**To:** Mechanical design
**Subject:** Kick-off, rack and pinion linear slide module with a tilting tool axis

Our customers run machine-tending gantries in their own factories and repair them with their own fitters. They need a vertical module that lowers a tool into a machine and tilts it there. We expect to build 300 a year.

**Duty**
- Tool and load: 10 kg, centre up to 100 mm from the tilt axis.
- Lift: 500 mm stroke, 950 N, 150 mm/s.
- Tilt: 90 degrees either way, 15 N m, 40 rpm.
- Nothing electrical at the lower end, where it gets knocked.
- Dust and light oil mist.
- If a brake fails, the module must catch the loaded ram. Replacing parts afterwards is acceptable; dropping the load is not.

**Fits**
- Gantry: a horizontal deck, with the ram hanging in front of its edge. Six M8 bolts in two rows 170 mm apart, 20, 50 and 80 mm behind the edge.
- The customer fits his own braked motors, run at 1,500 rpm. Lift: 400 W servo, 1.27 N m, pilot 50, four M5 on a 70 mm circle, shaft 14. Tilt: long NEMA 23 stepper, 1.6 kg, 0.8 N m at speed, shaft 8.
- Tool face: ISO 9409-1-40-4-M6.
- At most 230 mm wide and 300 mm deep with motors on, since modules stand close together.
- At most 17 kg without motors.

**Upkeep**
Fitters have hand tools. They must be able to take up wear in the lift drive without new parts, and buy common wear parts from any dealer.

**Cost**
Aim for 1,400 euros a module, built, without motors.

We have CNC milling, turning, grinding, sheet metal, welding and assembly. Outside suppliers cover castings, forgings, extrusions, gear cutting, heat treatment, moulding, finishing and catalogue drive parts.

---

**What hangs on the pinion**

I allow 10 kg for the ram and all it carries, 1.6 kg for the tilt motor and 10 kg for the load: 21.6 kg, or 212 N. The remainder of the 950 N is for acceleration and pushing. Tilting the load takes 10 × 9.81 × 0.1 = 9.8 N m of the 15 N m.

**Where the lift motor can go**

The pinion's axis stands square to the ram's face that carries the rack. An inline planetary gearbox with a braked servo would add some 200 mm there and take the module well past 300 mm deep. A worm reducer turns the motor through a right angle. Pointed across the ram, flange, bracket and servo would reach over 200 mm from the pinion, against a half width of 115 mm. So the motor stands parallel to the ram.

A bought size 030 worm reducer brings housing, bearings and seals in one purchase, which serves the cost aim. The 16-tooth pinion moves the ram 80 mm a turn, so 10:1 gives 200 mm/s. A ratio of 20:1 would give only 100 mm/s; 7.5:1 would leave about 600 N of continuous force.

950 N on a 12.7 mm pitch radius is 12.1 N m, and the reducer is rated 18 N m. The servo's 1.27 N m gives 1.27 × 10 × 0.8 / 0.0127 = 800 N continuously; 950 N needs 1.5 N m, in short peaks. The driver must be limited to 2.2 N m to protect the reducer.

This worm runs backwards under load. Holding takes 212 N × 12.7 mm / 10 = 0.27 N m at the motor, so I ask for a 0.8 N m brake.

**Tilting from the top of the ram**

A motor beside the tool is ruled out. A push rod and crank would reach dead centre near 90 degrees. A shaft inside the ram has neither fault: the stepper stands at the ram's head and a 12 mm steel shaft turns a size 040 worm reducer at the foot.

At 30:1 the tool turns at 50 rpm, and the motor's 0.8 N m gives 15 N m if the reducer is 15 / (0.8 × 30) = 63% efficient. I expect about that, but its maker must confirm it. 20:1 would need about 1 N m, more than the stepper has; 40:1 would give 37.5 rpm. The reducer's 45 N m rating leaves a margin for knocks.

The bare shaft would whirl at about 2,700 rpm over its 732 mm span. That is clear of 1,500 rpm; a loose acetal bush at mid length catches the shaft if it bows or the motor overspeeds.

**One section for rails, rack and shaft**

A solid 60 mm square bar 720 mm long weighs 7.0 kg. Reducers, guides, rack and long shaft take another 8.5 kg, which leaves 1.5 kg for everything else. So the ram is a hollow 6063 extrusion with a central bore, ribs for the rail screws, a solid corner under the rack and screw ports for the end plates. The die is paid for once and saves deep machining on every ram.

The seats for both rails and the rack are milled in one set-up, so they are parallel. A lip backs the rack along its whole length.

**Guiding it from a deck in front of which it hangs**

The base plate lies on the deck, and two 10 mm walls stand on it and reach past its edge to the ram. Size 15 rails lie on the ram's flanks, with two blocks on each wall, 64 mm apart.

Pushing at the tilt axis with the full lift force, and with 15 N m on the tool, tips the ram with 950 N × 79 mm + 15 N m = 90 N m. That is 1.4 kN over 64 mm, or 0.7 kN a block. The tool's sideways offset and the helical teeth add to it, but the blocks are rated 11.4 kN. The short spacing costs stiffness: with the ram right down, a sideways push at the tool loads the lower pair of blocks about twelve times over.

Only the near wall is dowelled to the base plate. The far wall is placed by its blocks and then screwed through clearance holes, so no shims are needed.

**A mesh that can be reset**

The pinion overhangs its reducer, so a 6203 bearing stands next to it. It carries 1.02 kN × 79/61 = 1.3 kN at rated load, against a static 4.75 kN. Its plate is centred on the reducer's pilot, which keeps all the shaft's bearings in line.

Reducer, plate and pinion shift across the ram together, 0.7 mm each way. A jack screw in the near wall pushes them into mesh, two screws draw the plate back onto it, and the reducer's bolts lock in slots. The bolt heads face the deck, so the module must come off the gantry for this. I accept that for a plain base plate.

**Catching the ram**

Two urethane bumpers under the stop plate land on the walls' upper ends, 790 mm² each. I estimate a 4 mm squeeze after an unbraked fall from the top, with the drive running back. With a modulus of 40 MPa that is about 8 kN a side, which takes the stop plate past its yield point. The jolt of an offset load also goes far beyond the tilt reducer's 45 N m, and stopping the spinning servo can overload the lift reducer. All three can be replaced. But if the stop plate or the tilt reducer gives way altogether, the load drops, so before release the module needs shock absorbers that keep both parts from breaking, within the 70 mm we have beyond the 500 mm asked. At best they stop a free fall of 500 mm steadily over all 70 mm, with 570 / 70 = 8.1 times the weight. That is 1.7 kN on the stop plate, but 8.1 × 9.8 = 80 N m on the tilt reducer, so the torque at which this reducer breaks has to be found before they can be chosen. They add cost and weight. Upwards, the foot plate meets a urethane pad.

**Making 300 a year**

Casting tools would not pay at this volume and price, so plates and brackets are milled from 6061 and anodised. That asks for rounded inside corners, 6.5 mm in the plates, and holes from few sides. Shafts, washers and the tool flange are turned. The pinion is cut on its shaft in 42CrMo4; the rack is C45. Both have induction-hardened teeth.

**Bought parts and cables**

Reducers, rails, blocks, couplings, bearings, keys and screws are catalogue parts, except the reducers' input flanges, which are made to order. The customer adds motors, switches and a cable chain; gussets, tie plate and stop bar have tapped holes for the chain and switches.

**Building and repairing**

1. Fit the bush, rails and rack to the ram, and the blocks to the walls.
2. Build the drive head on the base plate. Roll the far wall onto its rail, slide the head into mesh, then roll on the near wall.
3. Screw up the carriage and set the backlash. Then fit the lift drive's input shaft, motor bracket and coupling.
4. Add both end plates, feed the long shaft in from the head, and fit the motor mount.
5. Key the shaft from below, then fit the tilt reducer, the upper coupling and the tool flange.

A bumper comes off with two screws. The long shaft comes out only after the tilt reducer, because its key won't pass the foot bearing. With the lift motor off, the ram must rest on its bumpers. Where it can't be lowered first, it would fall on the fitter's hands, so before release the carriage needs a lock, tried under the full load, that holds the ram at any height. Where it grips has to be worked out: the blocks fill the walls from end to end, and a clamp on a rail beyond them would take some of the 70 mm that the shock absorbers need. The model still lacks both this lock and the shock absorbers.

**Check against the memo**

- Stroke: met, 570 mm between stops; the shock absorbers and the lock must together leave 500 mm.
- Lift force: met in short peaks; 800 N continuous with the stated servo. We must ask the customer how long 950 N has to last; if longer, it takes a stronger servo or a smaller pinion.
- Lift speed: met, 200 mm/s.
- Tilt: speed met, 50 rpm. 15 N m is open until the reducer's efficiency is confirmed; below 63% it takes a stronger stepper. It has no end stop, so the control must limit the angle.
- Load: met, its 9.8 N m needs a tilt reducer only 41% efficient.
- Mass: to be weighed with shock absorbers and lock. Without them the pieces add up to 15.4 kg, which leaves 1.6 kg for both.
- Width and depth: met, 200 of 230 mm and 261 of 300 mm.
- Deck, motor and tool faces: met. The deck bolts sit in rows 170 mm apart, 20, 50 and 80 mm behind the edge; the servo gets a 50 mm pilot and four M5 on 70 mm, the stepper a NEMA 23 face, and the tool four M6 on 40 mm.
- Nothing electrical at the lower end: met.
- Brake failure: not met on bumpers alone, and to be tested with shock absorbers and an offset load; the stop plate may bend and strain its screws, and both reducers may need replacing.
- Dust and oil mist: to be tested. Bearings are sealed and blocks have wipers, but the rack is open and needs cleaning. If dust still wears it quickly, it needs a cover.
- Taking up wear: met, with the module off the deck.
- Repair by the customer's fitters: not met for the lift motor where the ram can't be lowered first, until the carriage has its lock.
- Dealer parts: met for guides, bearings and seals; not met for rack, pinion and bumpers, which come from us, as do the reducers' input flanges. Whether the customer will keep spares of these is still to be settled with him.
- Cost: not costed; parts and assembly must be priced against the 1,400 euros before release. Bought reducers, milled plates and the extruded ram serve it.

design.py (build123d, millimetres) builds the pieces and their assembly, and ends with product, the parts list, where each made piece names the folder of its shop programs. Part 1 of 2:

FILE: design.py
"""Rack and pinion ram with a tilting tool axis, sold without motors.

The carriage bolts to a gantry. A size 030 worm reducer turns a helical pinion that drives the ram along x.
A shaft inside the ram turns a size 040 worm reducer at the ram's foot, which tilts the tool about y.
x is measured from the pinion; y and all heights are measured from the ram's axis.
"""
import math
from collections import namedtuple
from types import SimpleNamespace

from build123d import *


AXIS_Z = 90
LEAD_IN = 0.5  # chamfer of bores, spigots and shaft ends
SLIP = 0.03  # off the shaft or spigot of a slip fit
PRESS = 0.02  # interference of a press fit
BEARING_FIT, HOUSING_FIT = 0.01, 0.025  # interference of a bearing: k5 on its shaft, N7 in aluminium
PRESSURE_ANGLE = 20

# ---- Screws, dowels, keys and their holes
Metric = namedtuple("Metric", "pitch core clear head bore sink key")
METRIC = {
    3: Metric(0.5, 2.5, 3.4, 5.5, 6.5, 3.5, 2.5),
    4: Metric(0.7, 3.3, 4.5, 7, 8, 4.5, 3),
    5: Metric(0.8, 4.2, 5.5, 8.5, 9.5, 5.5, 4),
    6: Metric(1, 5, 6.6, 10, 11, 6.5, 5),
    10: Metric(1.5, 8.5, 11, 16, 18, 10.5, 8),
}
BUTTON_HEAD = {4: (7.6, 2.2, 2.5), 5: (9.5, 2.75, 3), 6: (10.5, 3.3, 4)}  # across, high, key
NUT_AF, NUT_H = 10, 5  # DIN 557 square nut: the reducer's body keeps it from turning
RUN_OUT = 3  # pitches drilled beyond a blind thread
DRILL_POINT = 140
DOWEL_D, DOWEL_L, DOWEL_IN = 4, 16, 9
Key = namedtuple("Key", "width length shaft_depth hub_depth")  # DIN 6885 A
INPUT_KEY, PINION_KEY, TOOL_KEY = Key(4, 16, 2.5, 1.8), Key(5, 25, 3, 2.3), Key(6, 32, 3.5, 2.8)
Bearing = namedtuple("Bearing", "bore outside width inner")  # inner: outside of the inner ring
B6000, B6001, B6203 = Bearing(10, 26, 8, 15.1), Bearing(12, 28, 8, 17.1), Bearing(17, 40, 12, 24.4)
CLIP_T, CLIP_GROOVE_D, CLIP_GROOVE_W, CLIP_BAND = 1, 9.6, 1.1, 1.8  # DIN 471 for a 10 shaft

# A pattern of like holes. kind: drilled, reamed, sunk (for a cap screw) or tapped; face: the way its mouths look;
# depth: of the counterbore, thread or reamed length, or None for the standard counterbore or right through.
Holes = namedtuple("Holes", "name kind size face points depth drilled_through", defaults=(None, False))
WAY = {"+X": (1, 0, 0), "-X": (-1, 0, 0), "+Y": (0, 1, 0), "-Y": (0, -1, 0), "+Z": (0, 0, 1), "-Z": (0, 0, -1)}
SIDES = (-1, 1)


def corners(across, high):
    return [(a * across / 2, b * high / 2) for b in SIDES for a in SIDES]


# ---- Ram: the maker's own section, a bore between two chambers; its seats for rack and rails are milled in one set-up
RAM_L, RAM_W, RAM_R = 720, 60, 1.5
RAM_FOOT_X = -398
RAM_HEAD_X = RAM_FOOT_X + RAM_L
RAM_WALL, RAM_BORE, RAM_BLEND = 2, 20, 0.5
FLUTES, FLUTE_W, FLUTE_DEPTH = (7.5, 0, -7.5, -15), 4, 0.5
FACE_LINES, FLANK_LINES, LINE_W, LINE_DEPTH = (-22.5, -27), (-22.5, -15, 15, 22.5), 1.4, 0.5
RAIL_SEAT_DEPTH, RAIL_SEAT_W = 1.5, 16  # each rail is pushed up against the upper edge of its seat
RAIL_SEAT_Y = RAM_W / 2 - RAIL_SEAT_DEPTH
RACK_SEAT_Y, SEAT_STOCK, RACK_LIP = FLUTES[0] + FLUTE_W / 2, 0.5, 2  # the lip backs the whole rack against the mesh
RIB_Y, RAIL_RIB = 17.5, 8  # the ribs that the rail screws are tapped into
PORT_Y, PORT_Z, PORT_BOSS, PORT_NECK, PORT_OPEN, PORT_THREAD = 21.5, 17.5, 11, 8, 60, 19  # open screw ports
PORTS = corners(2 * PORT_Y, 2 * PORT_Z)
RAM_DOWELS = [(s * 23, 0) for s in SIDES]  # drilled into the rail ribs
BUSH_L, BUSH_D, BUSH_BORE, BUSH_LEAD = 20, 19.4, 12.3, 1.5  # keeps the long shaft from whirling
RING_BORE, RING_CORD, RING_GROOVE, RINGS_AT = 17, 2, 3, (5, 15)  # two O-rings, squeezed 25%, hold it in the extruded bore
RAM_HOLES = [
    holes
    for face, x in (("-X", 0), ("+X", RAM_L))
    for holes in (
        Holes("end plate screws", "tapped", 6, face, [(x, y, z) for y, z in PORTS], PORT_THREAD),
        Holes("end plate dowels", "reamed", DOWEL_D - PRESS, face, [(x, y, z) for y, z in RAM_DOWELS], DOWEL_IN + 1),
    )
]

# ---- Rack and pinion: module 1.5 helical, 80 mm a turn
MODULE, RACK_PITCH = 1.5, 5
PINION_TEETH, BACKLASH = 16, 0.1
HELIX = math.degrees(math.acos(math.pi * MODULE / RACK_PITCH))  # the standard 19 deg 31' 42"
PINION_R = PINION_TEETH * RACK_PITCH / (2 * math.pi)
RACK_L, RACK_W = 717, 17
RACK_X = RAM_HEAD_X - RACK_L  # its upper end butts on the stop plate, which takes the hanging load
RACK_HOLE_Y, RACK_FIRST, RACK_STEP, RACK_SINK, RACK_THREAD = 9, 24, 125, 6, 12.5  # y from the pitch line
RACK_PIN_D, RACK_PIN_END = 6, 37
RACK_PIN_L, RACK_PIN_SUNK = 20, 7  # the dowel takes the downward thrust into the ram
PIN_SLOT_DEPTH, PIN_FLOAT = 11, 0.3  # a dowel in a cross slot holds along the ram only
RACK_BEVEL = 4  # takes off the sharp part teeth at both ends
RACK_SCREWS = [RACK_FIRST + RACK_STEP * k for k in range(6)]
RACK_SCREW_Y, RACK_BACK_Y = PINION_R + RACK_HOLE_Y, PINION_R - MODULE + RACK_W
RACK_HOLES = [
    Holes("rack screws", "sunk", 5, "+Z", [(x, RACK_HOLE_Y, RACK_W / 2) for x in RACK_SCREWS], RACK_SINK),
    Holes("rack dowel", "reamed", RACK_PIN_D - PRESS, "+Z", [(RACK_L - RACK_PIN_END, RACK_HOLE_Y, RACK_W / 2)]),
]
RACK_THREADS = Holes("rack screws", "tapped", 5, "+Z", [(RAM_L - RACK_L + x, RACK_SCREW_Y, RAM_W / 2) for x in RACK_SCREWS], RACK_THREAD)
RACK_Z = (RAM_W + RACK_W) / 2

# ---- Size 15 profile rails on the ram's flanks, and their blocks
RAIL_L, RAIL_W, RAIL_H, RAIL_WAIST, RAIL_X = 710, 15, 15, 11, -41
RAIL_STEP, RAIL_COUNT, RAIL_BORE, RAIL_SINK, RAIL_THREAD = 60, 12, 7.5, 5.3, 7.5
RAIL_SCREWS = [RAIL_X + RAIL_STEP * (k - (RAIL_COUNT - 1) / 2) for k in range(RAIL_COUNT)]
RAIL_THREADS = [
    Holes("rail screws", "tapped", 4, face, [(x - RAM_FOOT_X, s * RAIL_SEAT_Y, 0) for x in RAIL_SCREWS], RAIL_THREAD)
    for face, s in (("-Y", -1), ("+Y", 1))
]
BLOCK_H, BLOCK_GAP, BLOCK_W, BLOCK_L, BLOCK_STEEL, BLOCK_HOLES, BLOCK_THREAD = 28, 4.3, 34, 61.4, 39.4, 26, 5
BLOCK_PLAY, WIPER_T, NIPPLE_H, NIPPLE_D, NIPPLE_L = 0.15, 1.5, 23.5, 4.5, 6
BLOCKS_X = (-3, -67)
WIPER_SCREWS, WIPER_SCREW_H, WIPER_HEAD_D, WIPER_HEAD_T = 23, 15, 4.5, 1

# ---- Carriage. The near wall is dowelled to the base plate. The far wall is placed by its guide blocks alone, and is then
# screwed to base plate, tie plate and stop bar through clearance holes, so that nothing strains the blocks
PLATE_T = 10
INSIDE_R = 6.5  # milled inside corners
BASE_X, BASE_W, BASE_LOW, CARRIAGE_TOP = -52, 200, 35, 155  # x of the face that carries the walls
NOTCH_Y, NOTCH_W, NOTCH_TOP = 22, 36, 51  # lets the rack through
WALL_Y = 58.5  # inner faces
WALL_MID_Y, WALL_OUT_Y = WALL_Y + PLATE_T / 2, WALL_Y + PLATE_T
WALL_END_X, WALL_LOW, WALL_CHAMFER = 28, -31, 16
TAIL_X, TAIL_TOP, TAIL_LOW = -100, 28, -18  # carries the second block
BLOCK_SEAT = WALL_Y - RAIL_SEAT_Y - BLOCK_H  # raised on each wall's inner face
BLOCK_LEDGE = BLOCK_SEAT + 3  # the shoulder that both blocks are pushed up against
STRIKER_L, STRIKER_GAP = 14, 1  # a lug above and one below the front block take the bumper's whole width
WALL_SCREWS_Z, WALL_DOWELS_Z = (43, 95, 141), (80, 120)
GANTRY_Y, GANTRY_Z, GANTRY_D = 85, (73, 103, 133), 9  # six M8 bolts to the gantry
GUSSET_T, GUSSET_L, GUSSET_HEEL, GUSSET_TIP = 8, 64, 15, 13
GUSSET_W = BASE_W / 2 - WALL_OUT_Y
GUSSETS_Z = (55, 149.5)
GUSSET_SCREWS, GUSSET_SPARES, GUSSET_SPARE_Y = (25, 56), (14, 38), 13
GUSSET_BASE_Y = 24
SHELF_T, SHELF_Z, SHELF_SCREWS_X = 12, 60, (-14, 20)
SHELF_MID_Z = SHELF_Z + SHELF_T / 2
# The bearing plate is centred on the lift reducer's pilot and screwed to it, so that all bearings of the pinion shaft are in line.
SHELF_D, SHELF_SINK = 79, 10.5
BOSS_D, BOSS_Z, BOSS_LIP, BOSS_BORE, BEARING_FLOAT = 50, 50, 2, 35, 0.5  # the outer ring slides in an H7 seat
# Reducer, plate and pinion shift across the ram as one to set the backlash: a jack screw in the near wall pushes them into mesh,
# the two wall screws draw the plate back onto it at 2.5 N m, and the reducer's bolts then lock in their slots.
MESH_GAP, MESH_TRAVEL = 1, 0.7  # between plate and wall, and each way in the slots
JACK_D, JACK_L, JACK_POINT, JACK_KEY, JACK_X = 10, 10, 7, 5, sum(SHELF_SCREWS_X) / 2
TIE_T, TIE_W, TIE_SCREWS, TIE_THREAD = 6, 46, 28, 11.5
TIE_WINDOW_W, TIE_WINDOW_L = 22, 90
BAR_T, BAR_W, BAR_SCREWS, BAR_THREAD = 12, 28, 17, 9.5  # the stop bar ties the walls' tails and carries the stop pad
BAR_SLOT = DOWEL_L - DOWEL_IN + 0.5
TIE_X, BAR_X = WALL_END_X - TIE_W / 2, TAIL_X + BAR_W / 2
PAD_W, PAD_L, PAD_SCREWS = 24, 52, 38
SWITCH_HOLES, SWITCH_Y = 16, 52  # for the buyer's limit switches, which stop plate and foot plate trip
OPENING_W, OPENING_H, OPENING_Z = 50, 48, 111  # lightens base plate and reducer block behind the reducer
THREAD_M4, THREAD_M5 = 12, 13  # tapped depths in the plates' edges

# ---- Worm reducers of the NMRV pattern. Output axis along z, worm along x at y = centres
# Bodies, feet and hollow outputs are the catalogue's. The two input flanges are made to order, with the pilots and tapped holes below.
LIFT = SimpleNamespace(
    centres=30, half=40, top=57, width=56, waist=31, foot=5.5, feet_x=54, feet_z=44, feet_y=(-27, 44),
    face=29, pilot=55, drum=66, circle=65, clock=0, barrel=39, pad=46, fins=7, plug_x=None,
    hub_l=63, hub_d=25, bore=14, key=PINION_KEY, seal=47, wheel_bearing=Bearing(25, 47, 8, 32),
    module=1.5, starts=3, teeth=30, wheel_w=12, rear=Bearing(12, 32, 10, 18), front=Bearing(20, 37, 9, 25),
    input_seal=30, flange_x=52, flange_d=120, recess=60, motor_holes=61, motor_thread=4,
)
TILT = SimpleNamespace(
    centres=40, half=50, top=71.5, width=71, waist=44, foot=6.5, feet_x=70, feet_z=60, feet_y=(-35, 55),
    face=36.5, pilot=60, drum=80, circle=75, clock=45, barrel=48, pad=58, fins=9, plug_x=24,
    hub_l=78, hub_d=30, bore=18, key=TOOL_KEY, seal=40, wheel_bearing=Bearing(30, 55, 13, 38),
    module=2, starts=1, teeth=30, wheel_w=16, rear=Bearing(17, 40, 12, 24), front=Bearing(25, 47, 12, 32),
    input_seal=35, flange_x=70, flange_d=110, recess=73, motor_holes=69.6, motor_thread=5,  # NEMA 34 face
)
FLANGE_T, RECESS_DEPTH, FOOT_HOLE, FOOT_LUG, FIN_T, FIN_H = 7, 3, 6.5, 18, 2, 2.5
SEAL_W, SEAL_SUNK, COVER_T, COVER_SINK, GASKET_T, COVER_CLOCK = 7, 1, 9, 6.5, 0.4, 22.5
LIP_SQUEEZE, RIM_SQUEEZE, GASKET_SQUEEZE = 0.3, 0.1, 0.1  # the steel-cored rim has the allowance of DIN 3760
REAR_SEAT, FRONT_SEAT, CAP_T, BORE_CLIP_T = 6, 4, 4, 1.2  # bearings from the housing's ends
INPUT_D, INPUT_DEPTH, WORM_SHORT, WORM_PITCHES = 11, 25, 4, 6
PLUG_D, PLUG_THREAD, REDUCER_SCREW_L = 14, 10, 10
CROSS_RIB_X, CROSS_RIB_T, SPARE_BOSS_D, LUG_POCKET_X, LUG_POCKET = 40, 3, 12, 42.5, 4  # on the tilt reducer's back
DISH_IN, DISH_OUT, DISH_RIB, DISH_PAD, DISH_CIRCLE = 43, 56, 2.5, 14, 100  # the round flange is cut from an IEC 56 B5 casting
LIFT_Z = 111
SPIGOT_H = 2.5
SPACER_BLOCK_T = -LIFT.half - BASE_X
SHELF_TOP = LIFT_Z - LIFT.face
REDUCER_BOLTS = [(y, LIFT_Z + s * LIFT.feet_z / 2) for y in LIFT.feet_y for s in SIDES]

BASE_HOLES = [
    Holes("wall screws", "sunk", 5, "-X", [(-PLATE_T, s * WALL_MID_Y, z) for s in SIDES for z in WALL_SCREWS_Z]),
    Holes("gusset screws", "sunk", 4, "-X", [(-PLATE_T, s * (WALL_OUT_Y + GUSSET_BASE_Y), z) for s in SIDES for z in GUSSETS_Z]),
    Holes("gantry bolts", "drilled", GANTRY_D, "-X", [(-PLATE_T, s * GANTRY_Y, z) for s in SIDES for z in GANTRY_Z]),
    Holes("wall dowels", "reamed", DOWEL_D + PRESS, "-X", [(-PLATE_T, -WALL_MID_Y, z) for z in WALL_DOWELS_Z]),
]
BLOCK_SCREWS = [(x + dx, z) for x in BLOCKS_X for dx, z in corners(BLOCK_HOLES, BLOCK_HOLES)]
WALL_HOLES = [
    Holes("block screws", "sunk", 4, "+Y", [(x, PLATE_T, z) for x, z in BLOCK_SCREWS]),
    Holes("gusset screws", "drilled", METRIC[4].clear, "+Y", [(BASE_X + x, PLATE_T, z) for z in GUSSETS_Z for x in GUSSET_SCREWS]),
    Holes("base plate screws", "tapped", 5, "-X", [(BASE_X, PLATE_T / 2, z) for z in WALL_SCREWS_Z], THREAD_M5),
    Holes("tie plate screws", "tapped", 5, "-Z", [(TIE_X + s * TIE_SCREWS / 2, PLATE_T / 2, WALL_LOW) for s in SIDES], TIE_THREAD),
    Holes("stop bar screws", "tapped", 5, "-Z", [(BAR_X + s * BAR_SCREWS / 2, PLATE_T / 2, WALL_LOW) for s in SIDES], BAR_THREAD),
    Holes("stop bar dowel", "reamed", DOWEL_D - PRESS, "-Z", [(BAR_X, PLATE_T / 2, WALL_LOW)], DOWEL_IN + 1),
]
NEAR_WALL_HOLES = [
    Holes("bearing plate screws", "sunk", 5, "+Y", [(x, PLATE_T, SHELF_MID_Z) for x in SHELF_SCREWS_X]),
    Holes("jack screw", "tapped", JACK_D, "+Y", [(JACK_X, PLATE_T, SHELF_MID_Z)]),
    Holes("base plate dowels", "reamed", DOWEL_D - PRESS, "-X", [(BASE_X, PLATE_T / 2, z) for z in WALL_DOWELS_Z], DOWEL_IN + 1),
]
GUSSET_HOLES = [
    Holes("cable chain bracket", "tapped", 4, "+Z", [(x, GUSSET_SPARE_Y, GUSSET_T / 2) for x in GUSSET_SPARES]),
    Holes("wall screws", "tapped", 4, "-Y", [(GUSSET_SCREWS[0], 0, 0)], THREAD_M4, True),
    Holes("wall screws", "tapped", 4, "-Y", [(GUSSET_SCREWS[1], 0, 0)], THREAD_M4, True),
    Holes("base plate screw", "tapped", 4, "-X", [(0, GUSSET_BASE_Y, 0)], THREAD_M4),
]
OUTPUT_HOLES = [(s * x, s * y) for x, y in ((LIFT.circle / 2, 0), (0, LIFT.circle / 2)) for s in SIDES]
SHELF_HOLES = [
    Holes("reducer screws", "sunk", 6, "-Z", [(x, y, SHELF_Z) for x, y in OUTPUT_HOLES], SHELF_SINK),
    Holes("wall screws", "tapped", 5, "-Y", [(x, MESH_GAP - WALL_Y, SHELF_MID_Z) for x in SHELF_SCREWS_X], THREAD_M5),
]
TIE_HOLES = [
    Holes("wall screws", "drilled", METRIC[5].clear, "-Z", [(x, y, -TIE_T) for x, y in corners(TIE_SCREWS, 2 * WALL_MID_Y)]),
    Holes("limit switch", "tapped", 4, "-Z", [(s * SWITCH_HOLES / 2, SWITCH_Y, -TIE_T) for s in SIDES]),
]
BAR_HOLES = [
    Holes("wall screws", "drilled", METRIC[5].clear, "+Z", [(x, y, 0) for x, y in corners(BAR_SCREWS, 2 * WALL_MID_Y)]),
    Holes("limit switch", "tapped", 4, "+Z", [(s * SWITCH_HOLES / 2, SWITCH_Y, 0) for s in SIDES]),
    Holes("near dowel", "reamed", DOWEL_D + PRESS, "+Z", [(0, -WALL_MID_Y, 0)]),
    Holes("pad screws", "tapped", 4, "-X", [(-BAR_W / 2, s * PAD_SCREWS / 2, -BAR_T / 2) for s in SIDES], THREAD_M4),
]
SPACER_BLOCK_HOLES = [Holes("reducer bolts", "drilled", METRIC[6].clear, "+X", [(SPACER_BLOCK_T, y, z) for y, z in REDUCER_BOLTS])]

# ---- Pinion shaft, from the pinion's lower face
# The 6203 carries 1.3 kN at the rated 950 N and 3.4 kN at a servo's threefold peak, against its static 4.75 kN.
PINION_Z, PINION_W, PINION_NECK = 31.5, 18, 21
PINION_SEAT = BOSS_Z + BOSS_LIP + BEARING_FLOAT - PINION_Z
PINION_STEP = PINION_SEAT + B6203.width + 8
PINION_L = LIFT_Z + LIFT.hub_l / 2 - PINION_Z - 1  # 1 short of the hub's end, so that the washer draws the stack tight
PINION_LAND, PINION_RELIEF = 44, 0.2  # it fits the hub's far end only, so that the pilot's play can't strain it
PINION_KEY_AT = PINION_L - PINION_LAND + PINION_KEY.length / 2 + 2
SLEEVE_D, SLEEVE_BORE = 23, B6203.bore + 0.2
SLEEVE_L = LIFT_Z - LIFT.hub_l / 2 - PINION_Z - PINION_SEAT - B6203.width
WASHER_D, WASHER_T, END_THREAD = 22, 5, 12  # the washer bridges a hub's bore under its screw's full preload

# ---- Lift motor bracket, for a 60 mm servo: pilot 50, four M5 on 70
BRACKET_W, BRACKET_L, BRACKET_CHAMFER, SERVO_PILOT, SERVO_HOLES = 74, 55, 2, 50, 49.5
WINDOW_L, WINDOW_W, WINDOW_R = 33, 28, 3.5
LID_L, LID_W, LID_DEPTH, LID_HOLES = 46, 41, 1, (39, 34)
BRACKET_SINK, BRACKET_FLOOR, STUB_HOLE, COLLAR_ROOM_D, COLLAR_ROOM = 21, 3, 12, 24, 1.2
BRACKET_HOLES = [
    Holes("flange screws", "sunk", 4, "+X", [(BRACKET_L, y, z) for y, z in corners(LIFT.motor_holes, LIFT.motor_holes)], BRACKET_SINK),
    Holes("motor screws", "tapped", 5, "+X", [(BRACKET_L, y, z) for y, z in corners(SERVO_HOLES, SERVO_HOLES)], 10),
    *[
        Holes("window guard", "tapped", 3, face, [(BRACKET_L / 2 + x, y, s * (BRACKET_W / 2 - LID_DEPTH)) for x, y in corners(*LID_HOLES)], 6)
        for face, s in (("+Z", 1), ("-Z", -1))
    ],
]

# ---- Double disc clamp couplings
NEMA23_SHAFT = 8  # the shaft of the long NEMA 23 motors, 1.9 to 3 N m
LIFT_COUPLING = SimpleNamespace(d=32, length=41, hub=15, bores=(INPUT_D, 14), screw=4, offset=11, seat=4, x=59, clock=0)
TILT_COUPLING = SimpleNamespace(d=26, length=35, hub=11.5, bores=(10, NEMA23_SHAFT), screw=3, offset=8.5, seat=4, x=346.5, clock=55)
SLIT_W, DISC_T, SPACER_GROOVE = 1, 2.5, 1.5
STUB_NOSE, COLLAR_D, COLLAR_T = 24, 15, 2  # the collar is shut in between the worm's end and the bracket's floor
STUB_X = LIFT.flange_x - WORM_SHORT - STUB_NOSE
STUB_L = LIFT_COUPLING.x + LIFT_COUPLING.hub - STUB_X
INPUT_KEY_AT = 12  # from the shaft's end

# ---- Foot of the ram
FOOT_W, FOOT_BOSS = 86, 10
FOOT_X = RAM_FOOT_X - FOOT_BOSS - PLATE_T  # the face that the tilt reducer stands on
FOOT_SEAT, FOOT_BORE = 8.2, 24  # the ram's end shuts the bearing in, with 0.2 to spare
FOOT_SINK, FLANGE_SINK = 9, 5
FOOT_HOLES = [
    Holes("ram screws", "sunk", 6, "-X", [(-SPIGOT_H, y, z) for y, z in PORTS], FOOT_SINK),
    Holes("reducer screws", "sunk", 5, "+X", [(PLATE_T, y, z) for y, z in corners(TILT.motor_holes, TILT.motor_holes)], FLANGE_SINK),
    Holes("ram dowels", "reamed", DOWEL_D + PRESS, "+X", [(PLATE_T + FOOT_BOSS, y, z) for y, z in RAM_DOWELS], DOWEL_L - DOWEL_IN + 1),
]
TILT_X = FOOT_X - TILT.flange_x
# Tool flange to ISO 9409-1-40-4-M6, from its shoulder on the hub
TOOL_D, TOOL_T, TOOL_NECK_D, TOOL_NECK_L, TOOL_CIRCLE, TOOL_PILOT, TOOL_PILOT_DEPTH, TOOL_PIN = 50, 8, 28, 3, 40, 25, 4, 6
TOOL_FACE = TOOL_NECK_L + TOOL_T
TOOL_SHANK, TOOL_KEY_AT = TILT.hub_l - 1, 34
TOOL_HOLES = [
    Holes("tool screws", "tapped", 6, "+Z", [(x, y, TOOL_FACE) for x, y in corners(TOOL_CIRCLE / 2**0.5, TOOL_CIRCLE / 2**0.5)]),
    Holes("tool dowel", "reamed", TOOL_PIN, "+Z", [(TOOL_CIRCLE / 2, 0, TOOL_FACE)]),
]

# ---- Head of the ram
STOP_W, STOP_H = 126, 76
STOP_SEAT, STOP_BORE = 6, 22  # the bearing stands 2 proud and pilots the motor mount
BUMPER_W, BUMPER_T, BUMPER_R = 16, 16, 5
BUMPER_Y = (STOP_W - BUMPER_W) / 2
STRIKER_H, STRIKER_TOP = WALL_Y - BUMPER_Y + BUMPER_W / 2, STOP_H / 2
# Each bumper lands with 790 mm2. Unbraked and loaded, the ram squeezes them 3 from mid stroke and 4.2 from the top;
# their screws lie in a pocket opposite the guide block, 8 clear of it.
BUMPER_WEB, POCKET_W, POCKET_L, POCKET_R = 5, 11, BLOCK_W + 2 * STRIKER_GAP, 3.5
POCKET_Y, POCKET_DEPTH = (POCKET_W - BUMPER_W) / 2, BUMPER_T - BUMPER_WEB
BUMPER_SCREWS, BUMPER_RELIEF = 23, 6.6  # the relief clears the block's grease nipple
BUMPER_FIXINGS = corners(2 * (BUMPER_Y + POCKET_Y), BUMPER_SCREWS)
FERRULE_D, FERRULE_L, FERRULE_HEAD, FERRULE_T, FERRULE_BORE = 6.5, BUMPER_WEB - 0.2, 10, 1.2, 4.3  # the screw clamps on steel
MOUNT_D, MOUNT_RING, MOUNT_L, MOUNT_BORE, MOUNT_WEB = 43, 10, 56, 34, 18
MOUNT_W, MOUNT_T, NEMA23_PILOT, NEMA23_HOLES = 56, 8, 38.1, 47.14
MOUNT_SCREWS = corners(12, 32)
MOUNT_X = RAM_HEAD_X + PLATE_T
STOP_HOLES = [
    Holes("ram screws", "sunk", 6, "+X", [(PLATE_T, y, z) for y, z in PORTS]),
    Holes("motor mount screws", "tapped", 4, "+X", [(PLATE_T, y, z) for y, z in MOUNT_SCREWS]),
    Holes("bumper screws", "tapped", 4, "+X", [(PLATE_T, y, z) for y, z in BUMPER_FIXINGS]),
    Holes("ram dowels", "reamed", DOWEL_D + PRESS, "+X", [(PLATE_T, y, z) for y, z in RAM_DOWELS]),
]
BUMPER_HOLES = [
    Holes("ferrules", "drilled", METRIC[6].clear, "-X", [(-BUMPER_WEB, POCKET_Y, s * BUMPER_SCREWS / 2) for s in SIDES]),
    Holes("nipple relief", "drilled", BUMPER_RELIEF, "-X", [(-BUMPER_WEB, POCKET_Y, 0)]),
]
PAD_HOLES = [Holes("ferrules", "drilled", METRIC[6].clear, "-X", [(-BUMPER_WEB, s * PAD_SCREWS / 2, 0) for s in SIDES])]
MOUNT_HOLES = [
    Holes("stop plate screws", "drilled", METRIC[4].clear, "-X", [(0, y, z) for y, z in MOUNT_SCREWS], MOUNT_RING + 1),
    Holes("motor screws", "tapped", 4, "+X", [(MOUNT_L, y, z) for y, z in corners(NEMA23_HOLES, NEMA23_HOLES)]),
]

# ---- Long shaft, from its lower end
SHAFT_D, SHAFT_NOSE, SHAFT_FLOAT = 12, 37, 48  # the foot bearing floats on the journal that ends at SHAFT_FLOAT
SHAFT_X = FOOT_X - WORM_SHORT - INPUT_DEPTH + 2  # 2 off the floor of the worm's bore, to grow into
SHAFT_L = TILT_COUPLING.x + TILT_COUPLING.hub - SHAFT_X
SHAFT_SHOULDER = MOUNT_X - STOP_SEAT - SHAFT_X
SHAFT_GROOVE = SHAFT_SHOULDER + B6000.width
HEAD_FIT = 0.005  # the head bearing is pressed on a journal that is ground to k5

STROKE_DOWN = WALL_END_X - (RAM_HEAD_X - BUMPER_T)  # the bumpers meet the walls' strikers
STROKE_UP = TAIL_X - BUMPER_T - (FOOT_X + PLATE_T)  # the foot plate meets the stop pad, which a driven overrun squeezes 2.6, at 1.9 kN

FROM_BASE = (Align.CENTER, Align.CENTER, Align.MIN)
FROM_TOP = (Align.CENTER, Align.CENTER, Align.MAX)


# ================================================================ features that the pieces share
def facing(face, point):
    """A place whose z looks the given way."""
    return Plane(origin=point, x_dir=(0, 1, 0) if face[1] == "X" else (1, 0, 0), z_dir=WAY[face]).location


def blind_drill(d, depth):
    Cylinder(d / 2, depth, align=FROM_TOP, mode=Mode.SUBTRACT)
    with Locations((0, 0, -depth)):
        Cone(0, d / 2, d / 2 / math.tan(math.radians(DRILL_POINT / 2)), align=FROM_TOP, mode=Mode.SUBTRACT)


def cut_holes(patterns):
    """Cuts hole patterns into the part that is being built."""
    through = BASE_W
    for holes in patterns:
        with Locations(*[facing(holes.face, point) for point in holes.points]):
            if holes.kind == "sunk":
                screw = METRIC[holes.size]
                Cylinder(screw.clear / 2, through, align=FROM_TOP, mode=Mode.SUBTRACT)
                Cylinder(screw.bore / 2, holes.depth or screw.sink, align=FROM_TOP, mode=Mode.SUBTRACT)
                continue
            Cylinder(holes.size / 2, holes.depth or through, align=FROM_TOP, mode=Mode.SUBTRACT)
            if holes.kind == "tapped" and holes.depth:
                screw = METRIC[holes.size]
                blind_drill(screw.core, through if holes.drilled_through else holes.depth + RUN_OUT * screw.pitch)
            if holes.kind == "reamed":
                Cone(holes.size / 2, holes.size / 2 + 0.3, 0.3, align=FROM_TOP, mode=Mode.SUBTRACT)
                if holes.depth:
                    blind_drill(round(holes.size) - 0.2, holes.depth + 1)


def cross_slots(face, points, width, travel):
    """Slots across the ram, on a face that looks the given way. travel: each way from the middle."""
    with BuildSketch(*[Plane(origin=point, x_dir=WAY["+Y"], z_dir=WAY[face]) for point in points]) as slots:
        SlotCenterToCenter(2 * travel, width)
    return slots.sketch


def turned(outline, axis=Axis.Z, mode=Mode.ADD):
    """Revolves an outline of (radius, place along the axis) in the part that is being built."""
    with BuildSketch(Plane.XZ if axis == Axis.Z else Plane.YX) as half:
        Polygon(*outline, align=None)
    revolve(half.sketch.faces(), axis, mode=mode)


def keyway(key, shaft_d, at):
    """A closed keyway in a shaft along z, on its +x side."""
    with BuildSketch(Plane.YZ.offset(shaft_d / 2 - key.shaft_depth)) as slot:
        with Locations((0, at)):
            SlotOverall(key.length, key.width, rotation=90)
    extrude(slot.sketch, key.width, mode=Mode.SUBTRACT)


def key_place(key, shaft_d, at):
    return Pos(shaft_d / 2 - key.shaft_depth, 0, at) * Rot(0, 90, 0)


def helical_teeth(module, teeth, pitch_r, helix, width, thinning):
    """An involute wheel from z = 0 up, with a tooth on +x in its lower face. helix: + is right-handed."""
    angle = math.atan(math.tan(math.radians(PRESSURE_ANGLE)) / math.cos(math.radians(helix)))
    base, tip, root = pitch_r * math.cos(angle), pitch_r + module, pitch_r - 1.25 * module

    def flank(r, tooth, side):
        roll = math.acos(min(base / r, 1))
        half = math.pi / (2 * teeth) - thinning / (2 * pitch_r) + math.tan(angle) - angle - math.tan(roll) + roll
        return Vector(r, 0).rotate(Axis.Z, 360 * tooth / teeth + side * math.degrees(half))

    low = max(base, root)
    radii = [low + (tip - low) * (k / 4) ** 1.5 for k in range(5)]
    with BuildSketch() as section:
        with BuildLine():
            for tooth in range(teeth):
                for side in SIDES:
                    Spline(*[flank(r, tooth, side) for r in radii])
                    if low > root:
                        Line(flank(root, tooth, side), flank(low, tooth, side))
                RadiusArc(flank(tip, tooth, -1), flank(tip, tooth, 1), -tip)
                RadiusArc(flank(root, tooth, 1), flank(root, tooth + 1, -1), -root)
        make_face()
    twist = math.degrees(width * math.tan(math.radians(helix)) / pitch_r)
    return Solid.extrude_linear_with_rotation(section.face(), (0, 0, 0), (0, 0, width), twist)


# ================================================================ ram
def ram_section():
    """The section as extruded, with stock on the rack's seat and lip."""
    half = RAM_W / 2
    turns = (Rot(0, 0, 0), Rot(0, 0, 180))
    flutes = [turn * Pos(y, half) for turn in turns for y in FLUTES]
    lines = [turn * Pos(y, half) for turn in turns for y in FACE_LINES]
    lines += [turn * Pos(half, z) * Rot(0, 0, -90) for turn in turns for z in FLANK_LINES]
    outward, mouth = (Align.MIN, Align.CENTER), Vector(PORT_BOSS, 0).rotate(Axis.Z, PORT_OPEN / 2)
    with BuildSketch() as chambers:
        Rectangle(RAM_W - 2 * RAM_WALL, RAM_W - 2 * RAM_WALL)
        Circle(RAM_BORE / 2 + RAM_WALL, mode=Mode.SUBTRACT)
        Rectangle(RAM_W, RAM_WALL, mode=Mode.SUBTRACT)
        for y, high in ((RIB_Y, RAIL_RIB), (RAIL_SEAT_Y - RAM_WALL, 2 * PORT_Z)):
            with PolarLocations(y, 2):
                Rectangle(half, high, align=outward, mode=Mode.SUBTRACT)
        with Locations((PORT_Y - PORT_BOSS / 2, half)):  # the corner under the rack is solid
            Rectangle(half, 2 * (half - PORT_Z), align=outward, mode=Mode.SUBTRACT)
        with Locations(*[turn * Pos(PORT_Y, s * PORT_Z) for turn in turns for s in SIDES]):
            Circle(PORT_BOSS / 2, mode=Mode.SUBTRACT)
            Rectangle(half, PORT_NECK, align=outward, mode=Mode.SUBTRACT)
            Circle(METRIC[6].core / 2)
            Polygon((0, 0), (-mouth.X, mouth.Y), (-mouth.X, -mouth.Y), align=None)
        fillet(chambers.vertices(), RAM_BLEND)
    with BuildSketch() as section:
        RectangleRounded(RAM_W, RAM_W, RAM_R)
        for y, high in ((RACK_SEAT_Y, SEAT_STOCK), (RACK_BACK_Y - SEAT_STOCK, RACK_LIP)):
            with Locations((y, half - RAM_R)):
                Rectangle(half - y, RAM_R + high, align=Align.MIN)
        fillet(section.vertices().group_by(Axis.Y)[-1], RAM_BLEND)
        add(chambers.sketch, mode=Mode.SUBTRACT)
        Circle(RAM_BORE / 2, mode=Mode.SUBTRACT)
        for places, wide, deep in ((flutes, FLUTE_W, FLUTE_DEPTH), (lines, LINE_W, LINE_DEPTH)):
            with Locations(*places):
                Polygon((wide / 2, 0), (-wide / 2, 0), (deep / 2 - wide / 2, -deep), (wide / 2 - deep / 2, -deep), align=None, mode=Mode.SUBTRACT)
    return section.sketch


def rack_pin_slot():
    return cross_slots("+Z", [(RAM_L - RACK_PIN_END, RACK_SCREW_Y, RAM_W / 2)], RACK_PIN_D + PRESS, PIN_FLOAT)


def make_ram():
    with BuildPart() as ram:
        extrude(Plane.YZ * ram_section(), RAM_L, dir=WAY["+X"])
        with BuildSketch(Plane.YZ):  # the milled seats
            with Locations(*[(s * RAM_W / 2, RAIL_W / 2) for s in SIDES]):
                Rectangle(2 * RAIL_SEAT_DEPTH, RAIL_SEAT_W, align=(Align.CENTER, Align.MAX))
            with Locations((RACK_BACK_Y, RAM_W / 2)):
                Rectangle(RAM_W / 2, 2 * RACK_LIP, align=(Align.MAX, Align.MIN))
        extrude(amount=RAM_L, mode=Mode.SUBTRACT)
        extrude(rack_pin_slot(), -PIN_SLOT_DEPTH, mode=Mode.SUBTRACT)
        seat(RAM_BORE, RAM_L, RAM_L - BUSH_L)  # lead-in for the O-rings
        cut_holes([*RAM_HOLES, RACK_THREADS, *RAIL_THREADS])
    return ram.part


def rack_gap_x():
    """The first tooth gap, at the rack's mid height; the gap at the pinion takes one of its teeth."""
    return ((RACK_Z - PINION_Z) * math.tan(math.radians(HELIX)) - RACK_X) % RACK_PITCH


def make_rack():
    """The pitch line lies on y = 0 and the teeth point to -y."""
    lean = math.tan(math.radians(HELIX))
    slope = math.tan(math.radians(PRESSURE_ANGLE)) / math.cos(math.radians(HELIX))
    half, root, mouth = RACK_PITCH / 4 + BACKLASH / 4, 1.25 * MODULE, -1.2 * MODULE
    with BuildPart() as rack:
        with Locations((0, -MODULE, 0)):
            Box(RACK_L, RACK_W, RACK_W, align=(Align.MIN, Align.MIN, Align.CENTER))
        with BuildSketch(Plane.XY.offset(-RACK_W)):
            with Locations(*[(rack_gap_x() - RACK_W * lean + RACK_PITCH * k, 0) for k in range(-1, RACK_L // RACK_PITCH + 2)]):
                Polygon(*[(s * (half - y * slope), y) for s, y in ((1, mouth), (1, root), (-1, root), (-1, mouth))], align=None)
        extrude(amount=3 * RACK_W, dir=Vector(lean, 0, 1).normalized(), mode=Mode.SUBTRACT)
        with BuildSketch():
            with Locations((0, -MODULE), (RACK_L, -MODULE)):
                RegularPolygon(RACK_BEVEL, 4)
        extrude(amount=RACK_W, both=True, mode=Mode.SUBTRACT)
        cut_holes(RACK_HOLES)
    return rack.part


def make_middle_bush():
    with BuildPart() as bush:
        Cylinder(BUSH_D / 2, BUSH_L, align=FROM_BASE)
        chamfer(bush.edges().filter_by(GeomType.CIRCLE), 2 * LEAD_IN)
        Hole(BUSH_BORE / 2)
        chamfer(bush.edges().filter_by(GeomType.CIRCLE).sort_by(SortBy.RADIUS)[:2], BUSH_LEAD)
        with BuildSketch(*[Plane.XY.offset(z) for z in RINGS_AT]):
            Circle(BUSH_D)
            Circle(RING_BORE / 2, mode=Mode.SUBTRACT)
        extrude(amount=RING_GROOVE / 2, both=True, mode=Mode.SUBTRACT)
    return bush.part


def seat(d, start, end, axis=Axis.X):
    """A bore on the axis, with a lead-in at its start."""
    lead = math.copysign(LEAD_IN, end - start)
    turned([(0, start), (d / 2 + LEAD_IN, start), (d / 2, start + lead), (d / 2, end), (0, end)], axis, Mode.SUBTRACT)


def spigot(recess):
    """The pilot that enters a reducer's flange, on the face x = 0."""
    r = (recess - SLIP) / 2
    turned([(0, 0), (0, -SPIGOT_H), (r - LEAD_IN, -SPIGOT_H), (r, LEAD_IN - SPIGOT_H), (r, 0)], Axis.X)


def make_foot_plate():
    with BuildPart() as plate:
        with BuildSketch(Plane.YZ):
            Rectangle(FOOT_W, FOOT_W)
        extrude(amount=PLATE_T)
        with BuildSketch(Plane.YZ.offset(PLATE_T)):
            RectangleRounded(RAM_W, RAM_W, RAM_R)
        extrude(amount=FOOT_BOSS)
        spigot(TILT.recess)
        seat(B6001.outside - HOUSING_FIT, PLATE_T + FOOT_BOSS, PLATE_T + FOOT_BOSS - FOOT_SEAT)
        seat(FOOT_BORE, -SPIGOT_H, PLATE_T + FOOT_BOSS)
        cut_holes(FOOT_HOLES)
    return plate.part


def make_stop_plate():
    with BuildPart() as plate:
        with BuildSketch(Plane.YZ):
            Rectangle(STOP_W, STOP_H)
        extrude(amount=PLATE_T)
        seat(B6000.outside, PLATE_T, PLATE_T - STOP_SEAT)
        seat(STOP_BORE, 0, PLATE_T)
        cut_holes(STOP_HOLES)
    return plate.part


def bumper_pocket():
    with BuildSketch(Plane.YZ.offset(-BUMPER_T)) as pocket:
        with Locations((-BUMPER_W / 2, 0)):
            RectangleRounded(2 * POCKET_W, POCKET_L, POCKET_R)
    return pocket.sketch


def make_bumper():
    with BuildPart() as bumper:
        with BuildSketch(Plane.YZ):
            RectangleRounded(BUMPER_W, STOP_H, BUMPER_R)
        extrude(amount=-BUMPER_T)
        extrude(bumper_pocket(), POCKET_DEPTH, mode=Mode.SUBTRACT)
        cut_holes(BUMPER_HOLES)
    return bumper.part


def make_stop_pad():
    with BuildPart() as pad:
        for wide, thick in ((PAD_L, BUMPER_WEB), (PAD_W, BUMPER_T)):
            with BuildSketch(Plane.YZ):
                Rectangle(wide, BAR_T)
            extrude(amount=-thick)
        cut_holes(PAD_HOLES)
    return pad.part


def ferrule_outline():
    shank, head = FERRULE_D / 2, FERRULE_HEAD / 2
    return [(shank - 0.1, 0), (shank, 0.1), (shank, FERRULE_L), (head, FERRULE_L), (head, FERRULE_L + FERRULE_T)]


def make_bumper_ferrule():
    with BuildPart() as ferrule:
        turned([(0, 0), *ferrule_outline(), (0, FERRULE_L + FERRULE_T)])
        Hole(FERRULE_BORE / 2)
    return ferrule.part


def make_tilt_motor_mount():
    with BuildPart() as mount:
        with BuildSketch(Plane.YZ):
            Circle(MOUNT_D / 2)
        extrude(amount=MOUNT_L - MOUNT_T)
        with BuildSketch(Plane.YZ.offset(MOUNT_RING)):
            Circle(MOUNT_BORE / 2)
            with Locations(*[(0, s * (MOUNT_WEB + MOUNT_D) / 2) for s in SIDES]):
                Rectangle(MOUNT_D + 2, MOUNT_D)  # the windows leave two webs
        extrude(amount=MOUNT_L, mode=Mode.SUBTRACT)
        with BuildSketch(Plane.YZ.offset(MOUNT_L)):
            Rectangle(MOUNT_W, MOUNT_W)
        extrude(amount=-MOUNT_T)
        seat(NEMA23_PILOT, MOUNT_L, MOUNT_L - MOUNT_T)
        seat(B6000.outside, 0, B6000.width - STOP_SEAT)
        with BuildSketch(Plane.YZ):
            Circle(STOP_BORE / 2)
        extrude(amount=MOUNT_RING, mode=Mode.SUBTRACT)
        cut_holes(MOUNT_HOLES)
    return mount.part


def long_shaft_outline(stock=0):
    """stock: left on the head bearing's journal for grinding."""
    nose, floating, body, end = (INPUT_D - SLIP) / 2, (B6001.bore - SLIP) / 2, SHAFT_D / 2, (B6000.bore - SLIP) / 2
    fixed = (B6000.bore + HEAD_FIT) / 2 + stock
    lower = [(nose - LEAD_IN, 0), (nose, LEAD_IN), (nose, SHAFT_NOSE), (floating, SHAFT_NOSE + 1), (floating, SHAFT_FLOAT), (body, SHAFT_FLOAT + 1)]
    upper = [(body, SHAFT_SHOULDER), (fixed, SHAFT_SHOULDER), (fixed, SHAFT_GROOVE), (end, SHAFT_GROOVE + CLIP_GROOVE_W),
             (end, SHAFT_L - LEAD_IN), (end - LEAD_IN, SHAFT_L)]
    return lower, upper


def make_long_shaft():
    lower, upper = long_shaft_outline()
    with BuildPart() as shaft:
        turned([(0, 0), *lower, *upper, (0, SHAFT_L)])
        with BuildSketch(Plane.XY.offset(SHAFT_GROOVE)):
            Circle(SHAFT_D / 2)
            Circle(CLIP_GROOVE_D / 2, mode=Mode.SUBTRACT)
        extrude(amount=CLIP_GROOVE_W, mode=Mode.SUBTRACT)
        keyway(INPUT_KEY, INPUT_D, INPUT_KEY_AT)
    return shaft.part


def tool_flange_outline():
    shank, neck, rim = (TILT.bore - SLIP) / 2, TOOL_NECK_D / 2, TOOL_D / 2
    return [
        (shank - LEAD_IN, -TOOL_SHANK), (shank, LEAD_IN - TOOL_SHANK), (shank, 0), (neck, 0), (neck, TOOL_NECK_L),
        (rim - LEAD_IN, TOOL_NECK_L), (rim, TOOL_NECK_L + LEAD_IN), (rim, TOOL_FACE - LEAD_IN), (rim - LEAD_IN, TOOL_FACE),
    ]


def make_tool_flange():
    with BuildPart() as flange:
        turned([(0, -TOOL_SHANK), *tool_flange_outline(), (0, TOOL_FACE)])
        seat(TOOL_PILOT, TOOL_FACE, TOOL_FACE - TOOL_PILOT_DEPTH, Axis.Z)
        keyway(TOOL_KEY, TILT.bore, -TOOL_KEY_AT)
        cut_holes([*TOOL_HOLES, Holes("end screw", "tapped", 6, "-Z", [(0, 0, -TOOL_SHANK)], END_THREAD)])
    return flange.part


# ================================================================ carriage
def base_plate_outline():
    with BuildSketch(Plane.YZ) as outline:
        with Locations((0, BASE_LOW)):
            Rectangle(BASE_W, CARRIAGE_TOP - BASE_LOW, align=(Align.CENTER, Align.MIN))
        with Locations((NOTCH_Y, BASE_LOW)):
            RectangleRounded(NOTCH_W, 2 * (NOTCH_TOP - BASE_LOW), INSIDE_R, mode=Mode.SUBTRACT)
    return outline.sketch


def reducer_opening():
    with BuildSketch(Plane.YZ) as opening:
        with Locations((sum(LIFT.feet_y) / 2, OPENING_Z)):
            RectangleRounded(OPENING_W, OPENING_H, INSIDE_R)
    return opening.sketch


def reducer_slots(width):
    return cross_slots("-X", [(-PLATE_T, y, z) for y, z in REDUCER_BOLTS], width, MESH_TRAVEL)


def make_base_plate():
    with BuildPart() as plate:
        extrude(base_plate_outline(), PLATE_T, dir=WAY["-X"])
        extrude(reducer_opening(), PLATE_T, both=True, mode=Mode.SUBTRACT)
        extrude(reducer_slots(METRIC[6].bore), -METRIC[6].sink, mode=Mode.SUBTRACT)
        extrude(reducer_slots(METRIC[6].clear), -PLATE_T, mode=Mode.SUBTRACT)
        cut_holes(BASE_HOLES)
    return plate.part


def wall_outline():
    inside = [(TAIL_X + BAR_W, TAIL_LOW), (WALL_END_X - TIE_W, TAIL_LOW), (BASE_X, TAIL_TOP)]
    with BuildSketch(Plane.XZ) as outline:
        Polygon(
            (TAIL_X, WALL_LOW), (TAIL_X + BAR_W, WALL_LOW), *inside[:2], (WALL_END_X - TIE_W, WALL_LOW), (WALL_END_X, WALL_LOW),
            (WALL_END_X, CARRIAGE_TOP - WALL_CHAMFER), (WALL_END_X - WALL_CHAMFER, CARRIAGE_TOP), (BASE_X, CARRIAGE_TOP),
            inside[2], (TAIL_X, TAIL_TOP), align=None,
        )
        fillet([v for v in outline.vertices() if (round(v.X), round(v.Y)) in inside], INSIDE_R)
    return outline.sketch


def make_far_wall():
    length, edge = WALL_END_X - TAIL_X, BLOCK_W / 2
    raised = (  # on the inner face, from the front end: length, lower and upper edge, height
        (length, WALL_LOW, edge, BLOCK_SEAT),
        (length, edge, STRIKER_TOP, BLOCK_LEDGE),
        (STRIKER_L, edge, STRIKER_TOP, STRIKER_H),
        (STRIKER_L, WALL_LOW, -edge - STRIKER_GAP, STRIKER_H),
    )
    outline = Plane.XZ.to_local_coords(wall_outline())
    with BuildPart() as wall:
        extrude(wall_outline(), PLATE_T, dir=WAY["+Y"])
        for long, low, top, high in raised:
            with BuildSketch(Plane.XZ):
                add(outline)
                with Locations((WALL_END_X, low)):
                    Rectangle(long, top - low, align=(Align.MAX, Align.MIN), mode=Mode.INTERSECT)
            extrude(amount=high)
        cut_holes(WALL_HOLES)
    return wall.part


def make_near_wall():
    with BuildPart() as wall:
        add(make_far_wall())
        cut_holes(NEAR_WALL_HOLES)
        mirror(about=Plane.XZ, mode=Mode.REPLACE)
    return wall.part


def gusset_outline():
    with BuildSketch() as outline:
        Polygon((0, 0), (GUSSET_L, 0), (GUSSET_L, GUSSET_TIP), (GUSSET_HEEL, GUSSET_W), (0, GUSSET_W), align=None)
    return outline.sketch


def make_gusset():
    with BuildPart() as gusset:
        extrude(gusset_outline(), GUSSET_T / 2, both=True)
        cut_holes(GUSSET_HOLES)
    return gusset.part


def bearing_plate_outline():
    with BuildSketch(Plane.XY.offset(SHELF_Z)) as outline:
        Circle(SHELF_D / 2)
        Rectangle(2 * WALL_END_X, WALL_Y - MESH_GAP, align=(Align.CENTER, Align.MAX))
        fillet(outline.vertices().group_by(Axis.Y)[1], INSIDE_R)
    return outline.sketch


def make_bearing_plate():
    with BuildPart() as plate:
        extrude(bearing_plate_outline(), SHELF_T)
        for d, end in ((SHELF_D, SHELF_TOP), (BOSS_D, BOSS_Z)):
            with BuildSketch(Plane.XY.offset(SHELF_Z)):
                Circle(d / 2)
            extrude(amount=end - SHELF_Z)
        seat(LIFT.pilot, SHELF_TOP, SHELF_TOP - RECESS_DEPTH, Axis.Z)
        seat(B6203.outside, SHELF_TOP - RECESS_DEPTH, BOSS_Z + BOSS_LIP, Axis.Z)
        seat(BOSS_BORE, BOSS_Z, SHELF_TOP, Axis.Z)
        cut_holes(SHELF_HOLES)
    return plate.part


def tie_window():
    with BuildSketch() as window:
        RectangleRounded(TIE_WINDOW_W, TIE_WINDOW_L, INSIDE_R)
    return window.sketch


def make_tie_plate():
    with BuildPart() as plate:
        Box(TIE_W, 2 * WALL_OUT_Y, TIE_T, align=FROM_TOP)
        extrude(tie_window(), -TIE_T, mode=Mode.SUBTRACT)
        cut_holes(TIE_HOLES)
    return plate.part


def bar_pin_slot():
    return cross_slots("+Z", [(0, WALL_MID_Y, 0)], DOWEL_D + PRESS, PIN_FLOAT)


def make_stop_bar():
    with BuildPart() as bar:
        Box(BAR_W, 2 * WALL_OUT_Y, BAR_T, align=FROM_TOP)
        extrude(bar_pin_slot(), -BAR_SLOT, mode=Mode.SUBTRACT)
        cut_holes(BAR_HOLES)
    return bar.part


def reducer_block_outline():
    with BuildSketch(Plane.YZ) as outline:
        with Locations((-LIFT.half, CARRIAGE_TOP)):
            Rectangle(LIFT.half + LIFT.top, CARRIAGE_TOP - LIFT_Z + LIFT.hub_l / 2, align=(Align.MIN, Align.MAX))
    return outline.sketch


def make_reducer_block():
    with BuildPart() as block:
        extrude(reducer_block_outline(), SPACER_BLOCK_T)
        extrude(reducer_opening(), SPACER_BLOCK_T, mode=Mode.SUBTRACT)
        cut_holes(SPACER_BLOCK_HOLES)
    return block.part


def bracket_outline():
    with BuildSketch(Plane.YZ) as outline:
        Rectangle(BRACKET_W, BRACKET_W)
        chamfer(outline.vertices(), BRACKET_CHAMFER)
    return outline.sketch


def make_lift_motor_bracket():
    with BuildPart() as bracket:
        extrude(bracket_outline(), BRACKET_L, dir=WAY["+X"])
        spigot(LIFT.recess)
        seat(SERVO_PILOT, BRACKET_L, BRACKET_FLOOR)
        seat(COLLAR_ROOM_D, -SPIGOT_H, COLLAR_ROOM - SPIGOT_H)
        with BuildSketch(Plane.YZ):
            Circle(STUB_HOLE / 2)
        extrude(amount=BRACKET_FLOOR, both=True, mode=Mode.SUBTRACT)
        for face, s in (("+Z", 1), ("-Z", -1)):
            side = Plane(facing(face, (BRACKET_L / 2, 0, s * BRACKET_W / 2)))
            with BuildSketch(side):
                RectangleRounded(WINDOW_L, WINDOW_W, WINDOW_R)
            extrude(amount=-BRACKET_W / 2, mode=Mode.SUBTRACT)
            with BuildSketch(side):
                RectangleRounded(LID_L, LID_W, WINDOW_R)
            extrude(amount=-LID_DEPTH, mode=Mode.SUBTRACT)
        cut_holes(BRACKET_HOLES)
    return bracket.part


def pinion_shaft_outline(stock=0):
    """From the reducer's end down to the teeth. stock: left on the two fits for grinding, which also cuts the relief."""
    shank, journal, neck = (LIFT.bore - SLIP) / 2 + stock, (B6203.bore + BEARING_FIT) / 2 + stock, PINION_NECK / 2
    land, waist = PINION_L - PINION_LAND, (LIFT.bore - PINION_RELIEF) / 2
    relief = [(shank, PINION_STEP + 1)] if stock else [(shank, land), (waist, land), (waist, PINION_STEP + 1)]
    return [
        (shank - LEAD_IN, PINION_L), (shank, PINION_L - LEAD_IN), *relief, (journal - LEAD_IN, PINION_STEP + 1), (journal, PINION_STEP),
        (journal, PINION_SEAT), (neck, PINION_SEAT), (neck, PINION_W),
    ]


def make_pinion_shaft():
    with BuildPart() as shaft:
        add(helical_teeth(MODULE, PINION_TEETH, PINION_R, -HELIX, PINION_W, BACKLASH / 2))
        turned([(0, PINION_L), *pinion_shaft_outline(), (0, PINION_W)])
        keyway(PINION_KEY, LIFT.bore, PINION_KEY_AT)
        cut_holes([Holes("end screw", "tapped", 6, "+Z", [(0, 0, PINION_L)], END_THREAD)])
    return shaft.part

def make_spacer_sleeve():
    with BuildPart() as sleeve:
        Cylinder(SLEEVE_D / 2, SLEEVE_L, align=FROM_BASE)
        Hole(SLEEVE_BORE / 2)
        chamfer(sleeve.edges().filter_by(GeomType.CIRCLE), LEAD_IN)
    return sleeve.part


def make_end_washer():
    with BuildPart() as washer:
        Cylinder(WASHER_D / 2, WASHER_T, align=FROM_BASE)
        chamfer(washer.edges().sort_by(Axis.Z)[-1], LEAD_IN)
        Hole(METRIC[6].clear / 2)
    return washer.part


def input_stub_outline():
    shank, collar, back = (INPUT_D - SLIP) / 2, COLLAR_D / 2, STUB_NOSE + COLLAR_T
    lower = [(shank - LEAD_IN, 0), (shank, LEAD_IN), (shank, STUB_NOSE), (collar, STUB_NOSE)]
    upper = [(collar, back), (shank, back), (shank, STUB_L - LEAD_IN), (shank - LEAD_IN, STUB_L)]
    return lower, upper


def make_input_stub():
    lower, upper = input_stub_outline()
    with BuildPart() as stub:
        turned([(0, 0), *lower, *upper, (0, STUB_L)])
        keyway(INPUT_KEY, INPUT_D, INPUT_KEY_AT)
    return stub.part


# ================================================================ the bought worm reducers; g is LIFT or TILT
def wheel_room(g):
    return g.module * (g.teeth + 2) + 2


def wheel_seat(g):
    """The outer face of each wheel bearing."""
    return g.hub_l / 2 - SEAL_SUNK - SEAL_W - 1.5


def cover_screws(g):
    return [Rot(0, 0, COVER_CLOCK + 90 * k) * Pos(g.circle / 2, 0) for k in range(4)]


def flange_screws(g):
    return corners(g.pad - 12, g.pad - 12)


def side_boss(g):
    """The boss round one end of the output, with its pilot, tapped lugs, and seats for bearing and seal."""
    drum, pilot, end, bearing = g.drum / 2, (g.pilot - SLIP) / 2, g.face + SPIGOT_H, g.wheel_bearing
    with BuildPart() as boss:
        turned([(0, 0), (drum, 0), (drum, g.face - 4), (drum - 3, g.face - 0.5), (pilot, g.face - 0.5),
                (pilot, end - LEAD_IN), (pilot - LEAD_IN, end), (0, end)])
        with PolarLocations(g.circle / 2, 4, g.clock):
            Cylinder(5.2, g.face, align=FROM_BASE)
            with Locations((0, 0, g.face)):
                Cylinder(3, COVER_T, align=FROM_TOP, mode=Mode.SUBTRACT)
        lip, step = min(g.seal, bearing.outside) / 2 - 1.5, wheel_seat(g)
        turned([(0, 0), (bearing.outside / 2, 0), (bearing.outside / 2, step), (lip, step), (lip, step + 1.5),
                (g.seal / 2, step + 1.5), (g.seal / 2, g.hub_l), (0, g.hub_l)], mode=Mode.SUBTRACT)
    return boss.part


def make_reducer_housing(g):
    long, high, middle = 2 * g.half, g.half + g.top, (0, (g.top - g.half) / 2)
    joint = g.face - COVER_T - GASKET_T
    with BuildPart() as housing:
        # One side: the frame of feet with a lug at each corner, and ribs to the boss
        with BuildSketch(Plane.XY.offset(g.waist / 2)):
            with Locations(middle):
                RectangleRounded(long, high, 5)
                RectangleRounded(long - 2 * g.foot, high - 2 * g.foot, 1.5, mode=Mode.SUBTRACT)
        extrude(amount=(g.width - g.waist) / 2)
        with BuildSketch(Plane.XY.offset(g.width / 2)):
            with Locations(middle):
                Rectangle(long - 2 * FOOT_LUG - 2, high)
                Rectangle(long, high - 2 * FOOT_LUG - 4)
        extrude(amount=-2, mode=Mode.SUBTRACT)
        with Locations(*[(0, y, (g.waist + g.width) / 4 - 1) for y in (-g.half, g.top)]):
            Box(g.feet_x - 20, 3, (g.width - g.waist) / 2 - 6, mode=Mode.SUBTRACT)
        with Locations(*[(0, g.centres + y, 0) for y in (-8, 0)]):
            Box(long - g.foot, FIN_T, g.width / 2 - 3.5, align=FROM_BASE)
        with Locations((0, g.centres + 9, 0)):
            Box(g.half, FIN_T, g.width / 2 - 5, align=FROM_BASE)
        mirror(about=Plane.XY)
        # Body, cooling fins, worm barrel and the pad for the input flange
        with BuildSketch():
            with Locations(middle):
                RectangleRounded(long - 2 * FIN_H - 1, high - 2 * FIN_H - 1, 5)
        extrude(amount=g.waist / 2, both=True)
        with BuildSketch(*[Plane.XY.offset(g.waist * ((k + 1) / (g.fins + 1) - 0.5)) for k in range(g.fins)]):
            with Locations(middle):
                RectangleRounded(long - 1, high - 1, 7)
        extrude(amount=FIN_T / 2, both=True)
        worm = Plane(facing("+X", (0, g.centres, 0)))
        with Locations(worm):
            Cylinder(g.barrel / 2, long - 0.4)
        with BuildSketch(worm.offset(g.half)):
            RectangleRounded(g.pad, g.pad, 6)
        extrude(amount=-FRONT_SEAT - g.front.width - 2)
        add(side_boss(g))
        Cylinder(g.drum / 2, joint, align=FROM_TOP)
        with Locations(*cover_screws(g)):
            Cylinder(4.5, joint, align=FROM_TOP)
        if g.plug_x:
            # On the back: a rib across each end of the fins, the blind boss of a second plug, and a pocket in each lug
            back = Plane(facing("+Y", (0, g.top, 0)))
            with BuildSketch(back.offset(-0.5)):
                with GridLocations(2 * CROSS_RIB_X, 1, 2, 1):
                    Rectangle(CROSS_RIB_T, g.waist)
                with Locations((-g.plug_x, 0)):
                    Circle(SPARE_BOSS_D / 2)
            extrude(amount=-FIN_H - 1)
            with BuildSketch(back):
                with GridLocations(2 * LUG_POCKET_X, g.feet_z, 2, 2):
                    RectangleRounded(LUG_POCKET, LUG_POCKET + 2, 1)
            extrude(amount=-1.5, mode=Mode.SUBTRACT)
            with Locations(facing("+Y", (g.plug_x, g.top - FIN_H - 0.5, 0))):
                Cylinder(PLUG_D / 2 + 2, FIN_H + 1, align=FROM_BASE, mode=Mode.SUBTRACT)
                Cylinder(PLUG_THREAD / 2, g.top - g.centres, align=FROM_TOP, mode=Mode.SUBTRACT)
        # The cover's seat, the wheel's room and the worm's bores
        with Locations((0, 0, -joint)):
            Cylinder(g.circle / 2 + 5.5, g.width, align=FROM_TOP, mode=Mode.SUBTRACT)
            Cylinder(wheel_room(g) / 2, joint + g.wheel_w / 2 + 4, align=FROM_BASE, mode=Mode.SUBTRACT)
            with Locations(*cover_screws(g)):
                Cylinder(2, REDUCER_SCREW_L - 1, align=FROM_BASE, mode=Mode.SUBTRACT)
        Cylinder(g.wheel_bearing.outside / 2, wheel_seat(g), align=FROM_BASE, mode=Mode.SUBTRACT)
        with Locations((0, 0, wheel_seat(g) + 1.5)):
            Cylinder(g.seal / 2, SEAL_W, align=FROM_BASE, mode=Mode.SUBTRACT)
        with Locations(worm):
            Cylinder(g.rear.outside / 2 - 2.5, long, mode=Mode.SUBTRACT)
            with Locations((0, 0, -g.half)):
                Cylinder(g.rear.outside / 2, REAR_SEAT + g.rear.width, align=FROM_BASE, mode=Mode.SUBTRACT)
            with Locations((0, 0, REAR_SEAT - g.half)):
                Cylinder(g.rear.outside / 2 + 1, BORE_CLIP_T + 0.1, align=FROM_TOP, mode=Mode.SUBTRACT)
            with Locations((0, 0, g.half)):
                Cylinder(g.front.outside / 2, FRONT_SEAT + g.front.width, align=FROM_TOP, mode=Mode.SUBTRACT)
                with Locations(*flange_screws(g)):
                    Cylinder(2, REDUCER_SCREW_L - 2, align=FROM_TOP, mode=Mode.SUBTRACT)
        # Bolt holes in the feet: bottom, top and rear
        feet = [facing(face, (x, y, z)) for face, y in (("-Y", -g.half), ("+Y", g.top)) for x, z in corners(g.feet_x, g.feet_z)]
        feet += [facing("-X", (-g.half, y, s * g.feet_z / 2)) for y in g.feet_y for s in SIDES]
        with Locations(*feet):
            Cylinder(FOOT_HOLE / 2, g.foot, align=FROM_TOP, mode=Mode.SUBTRACT)
    return housing.part
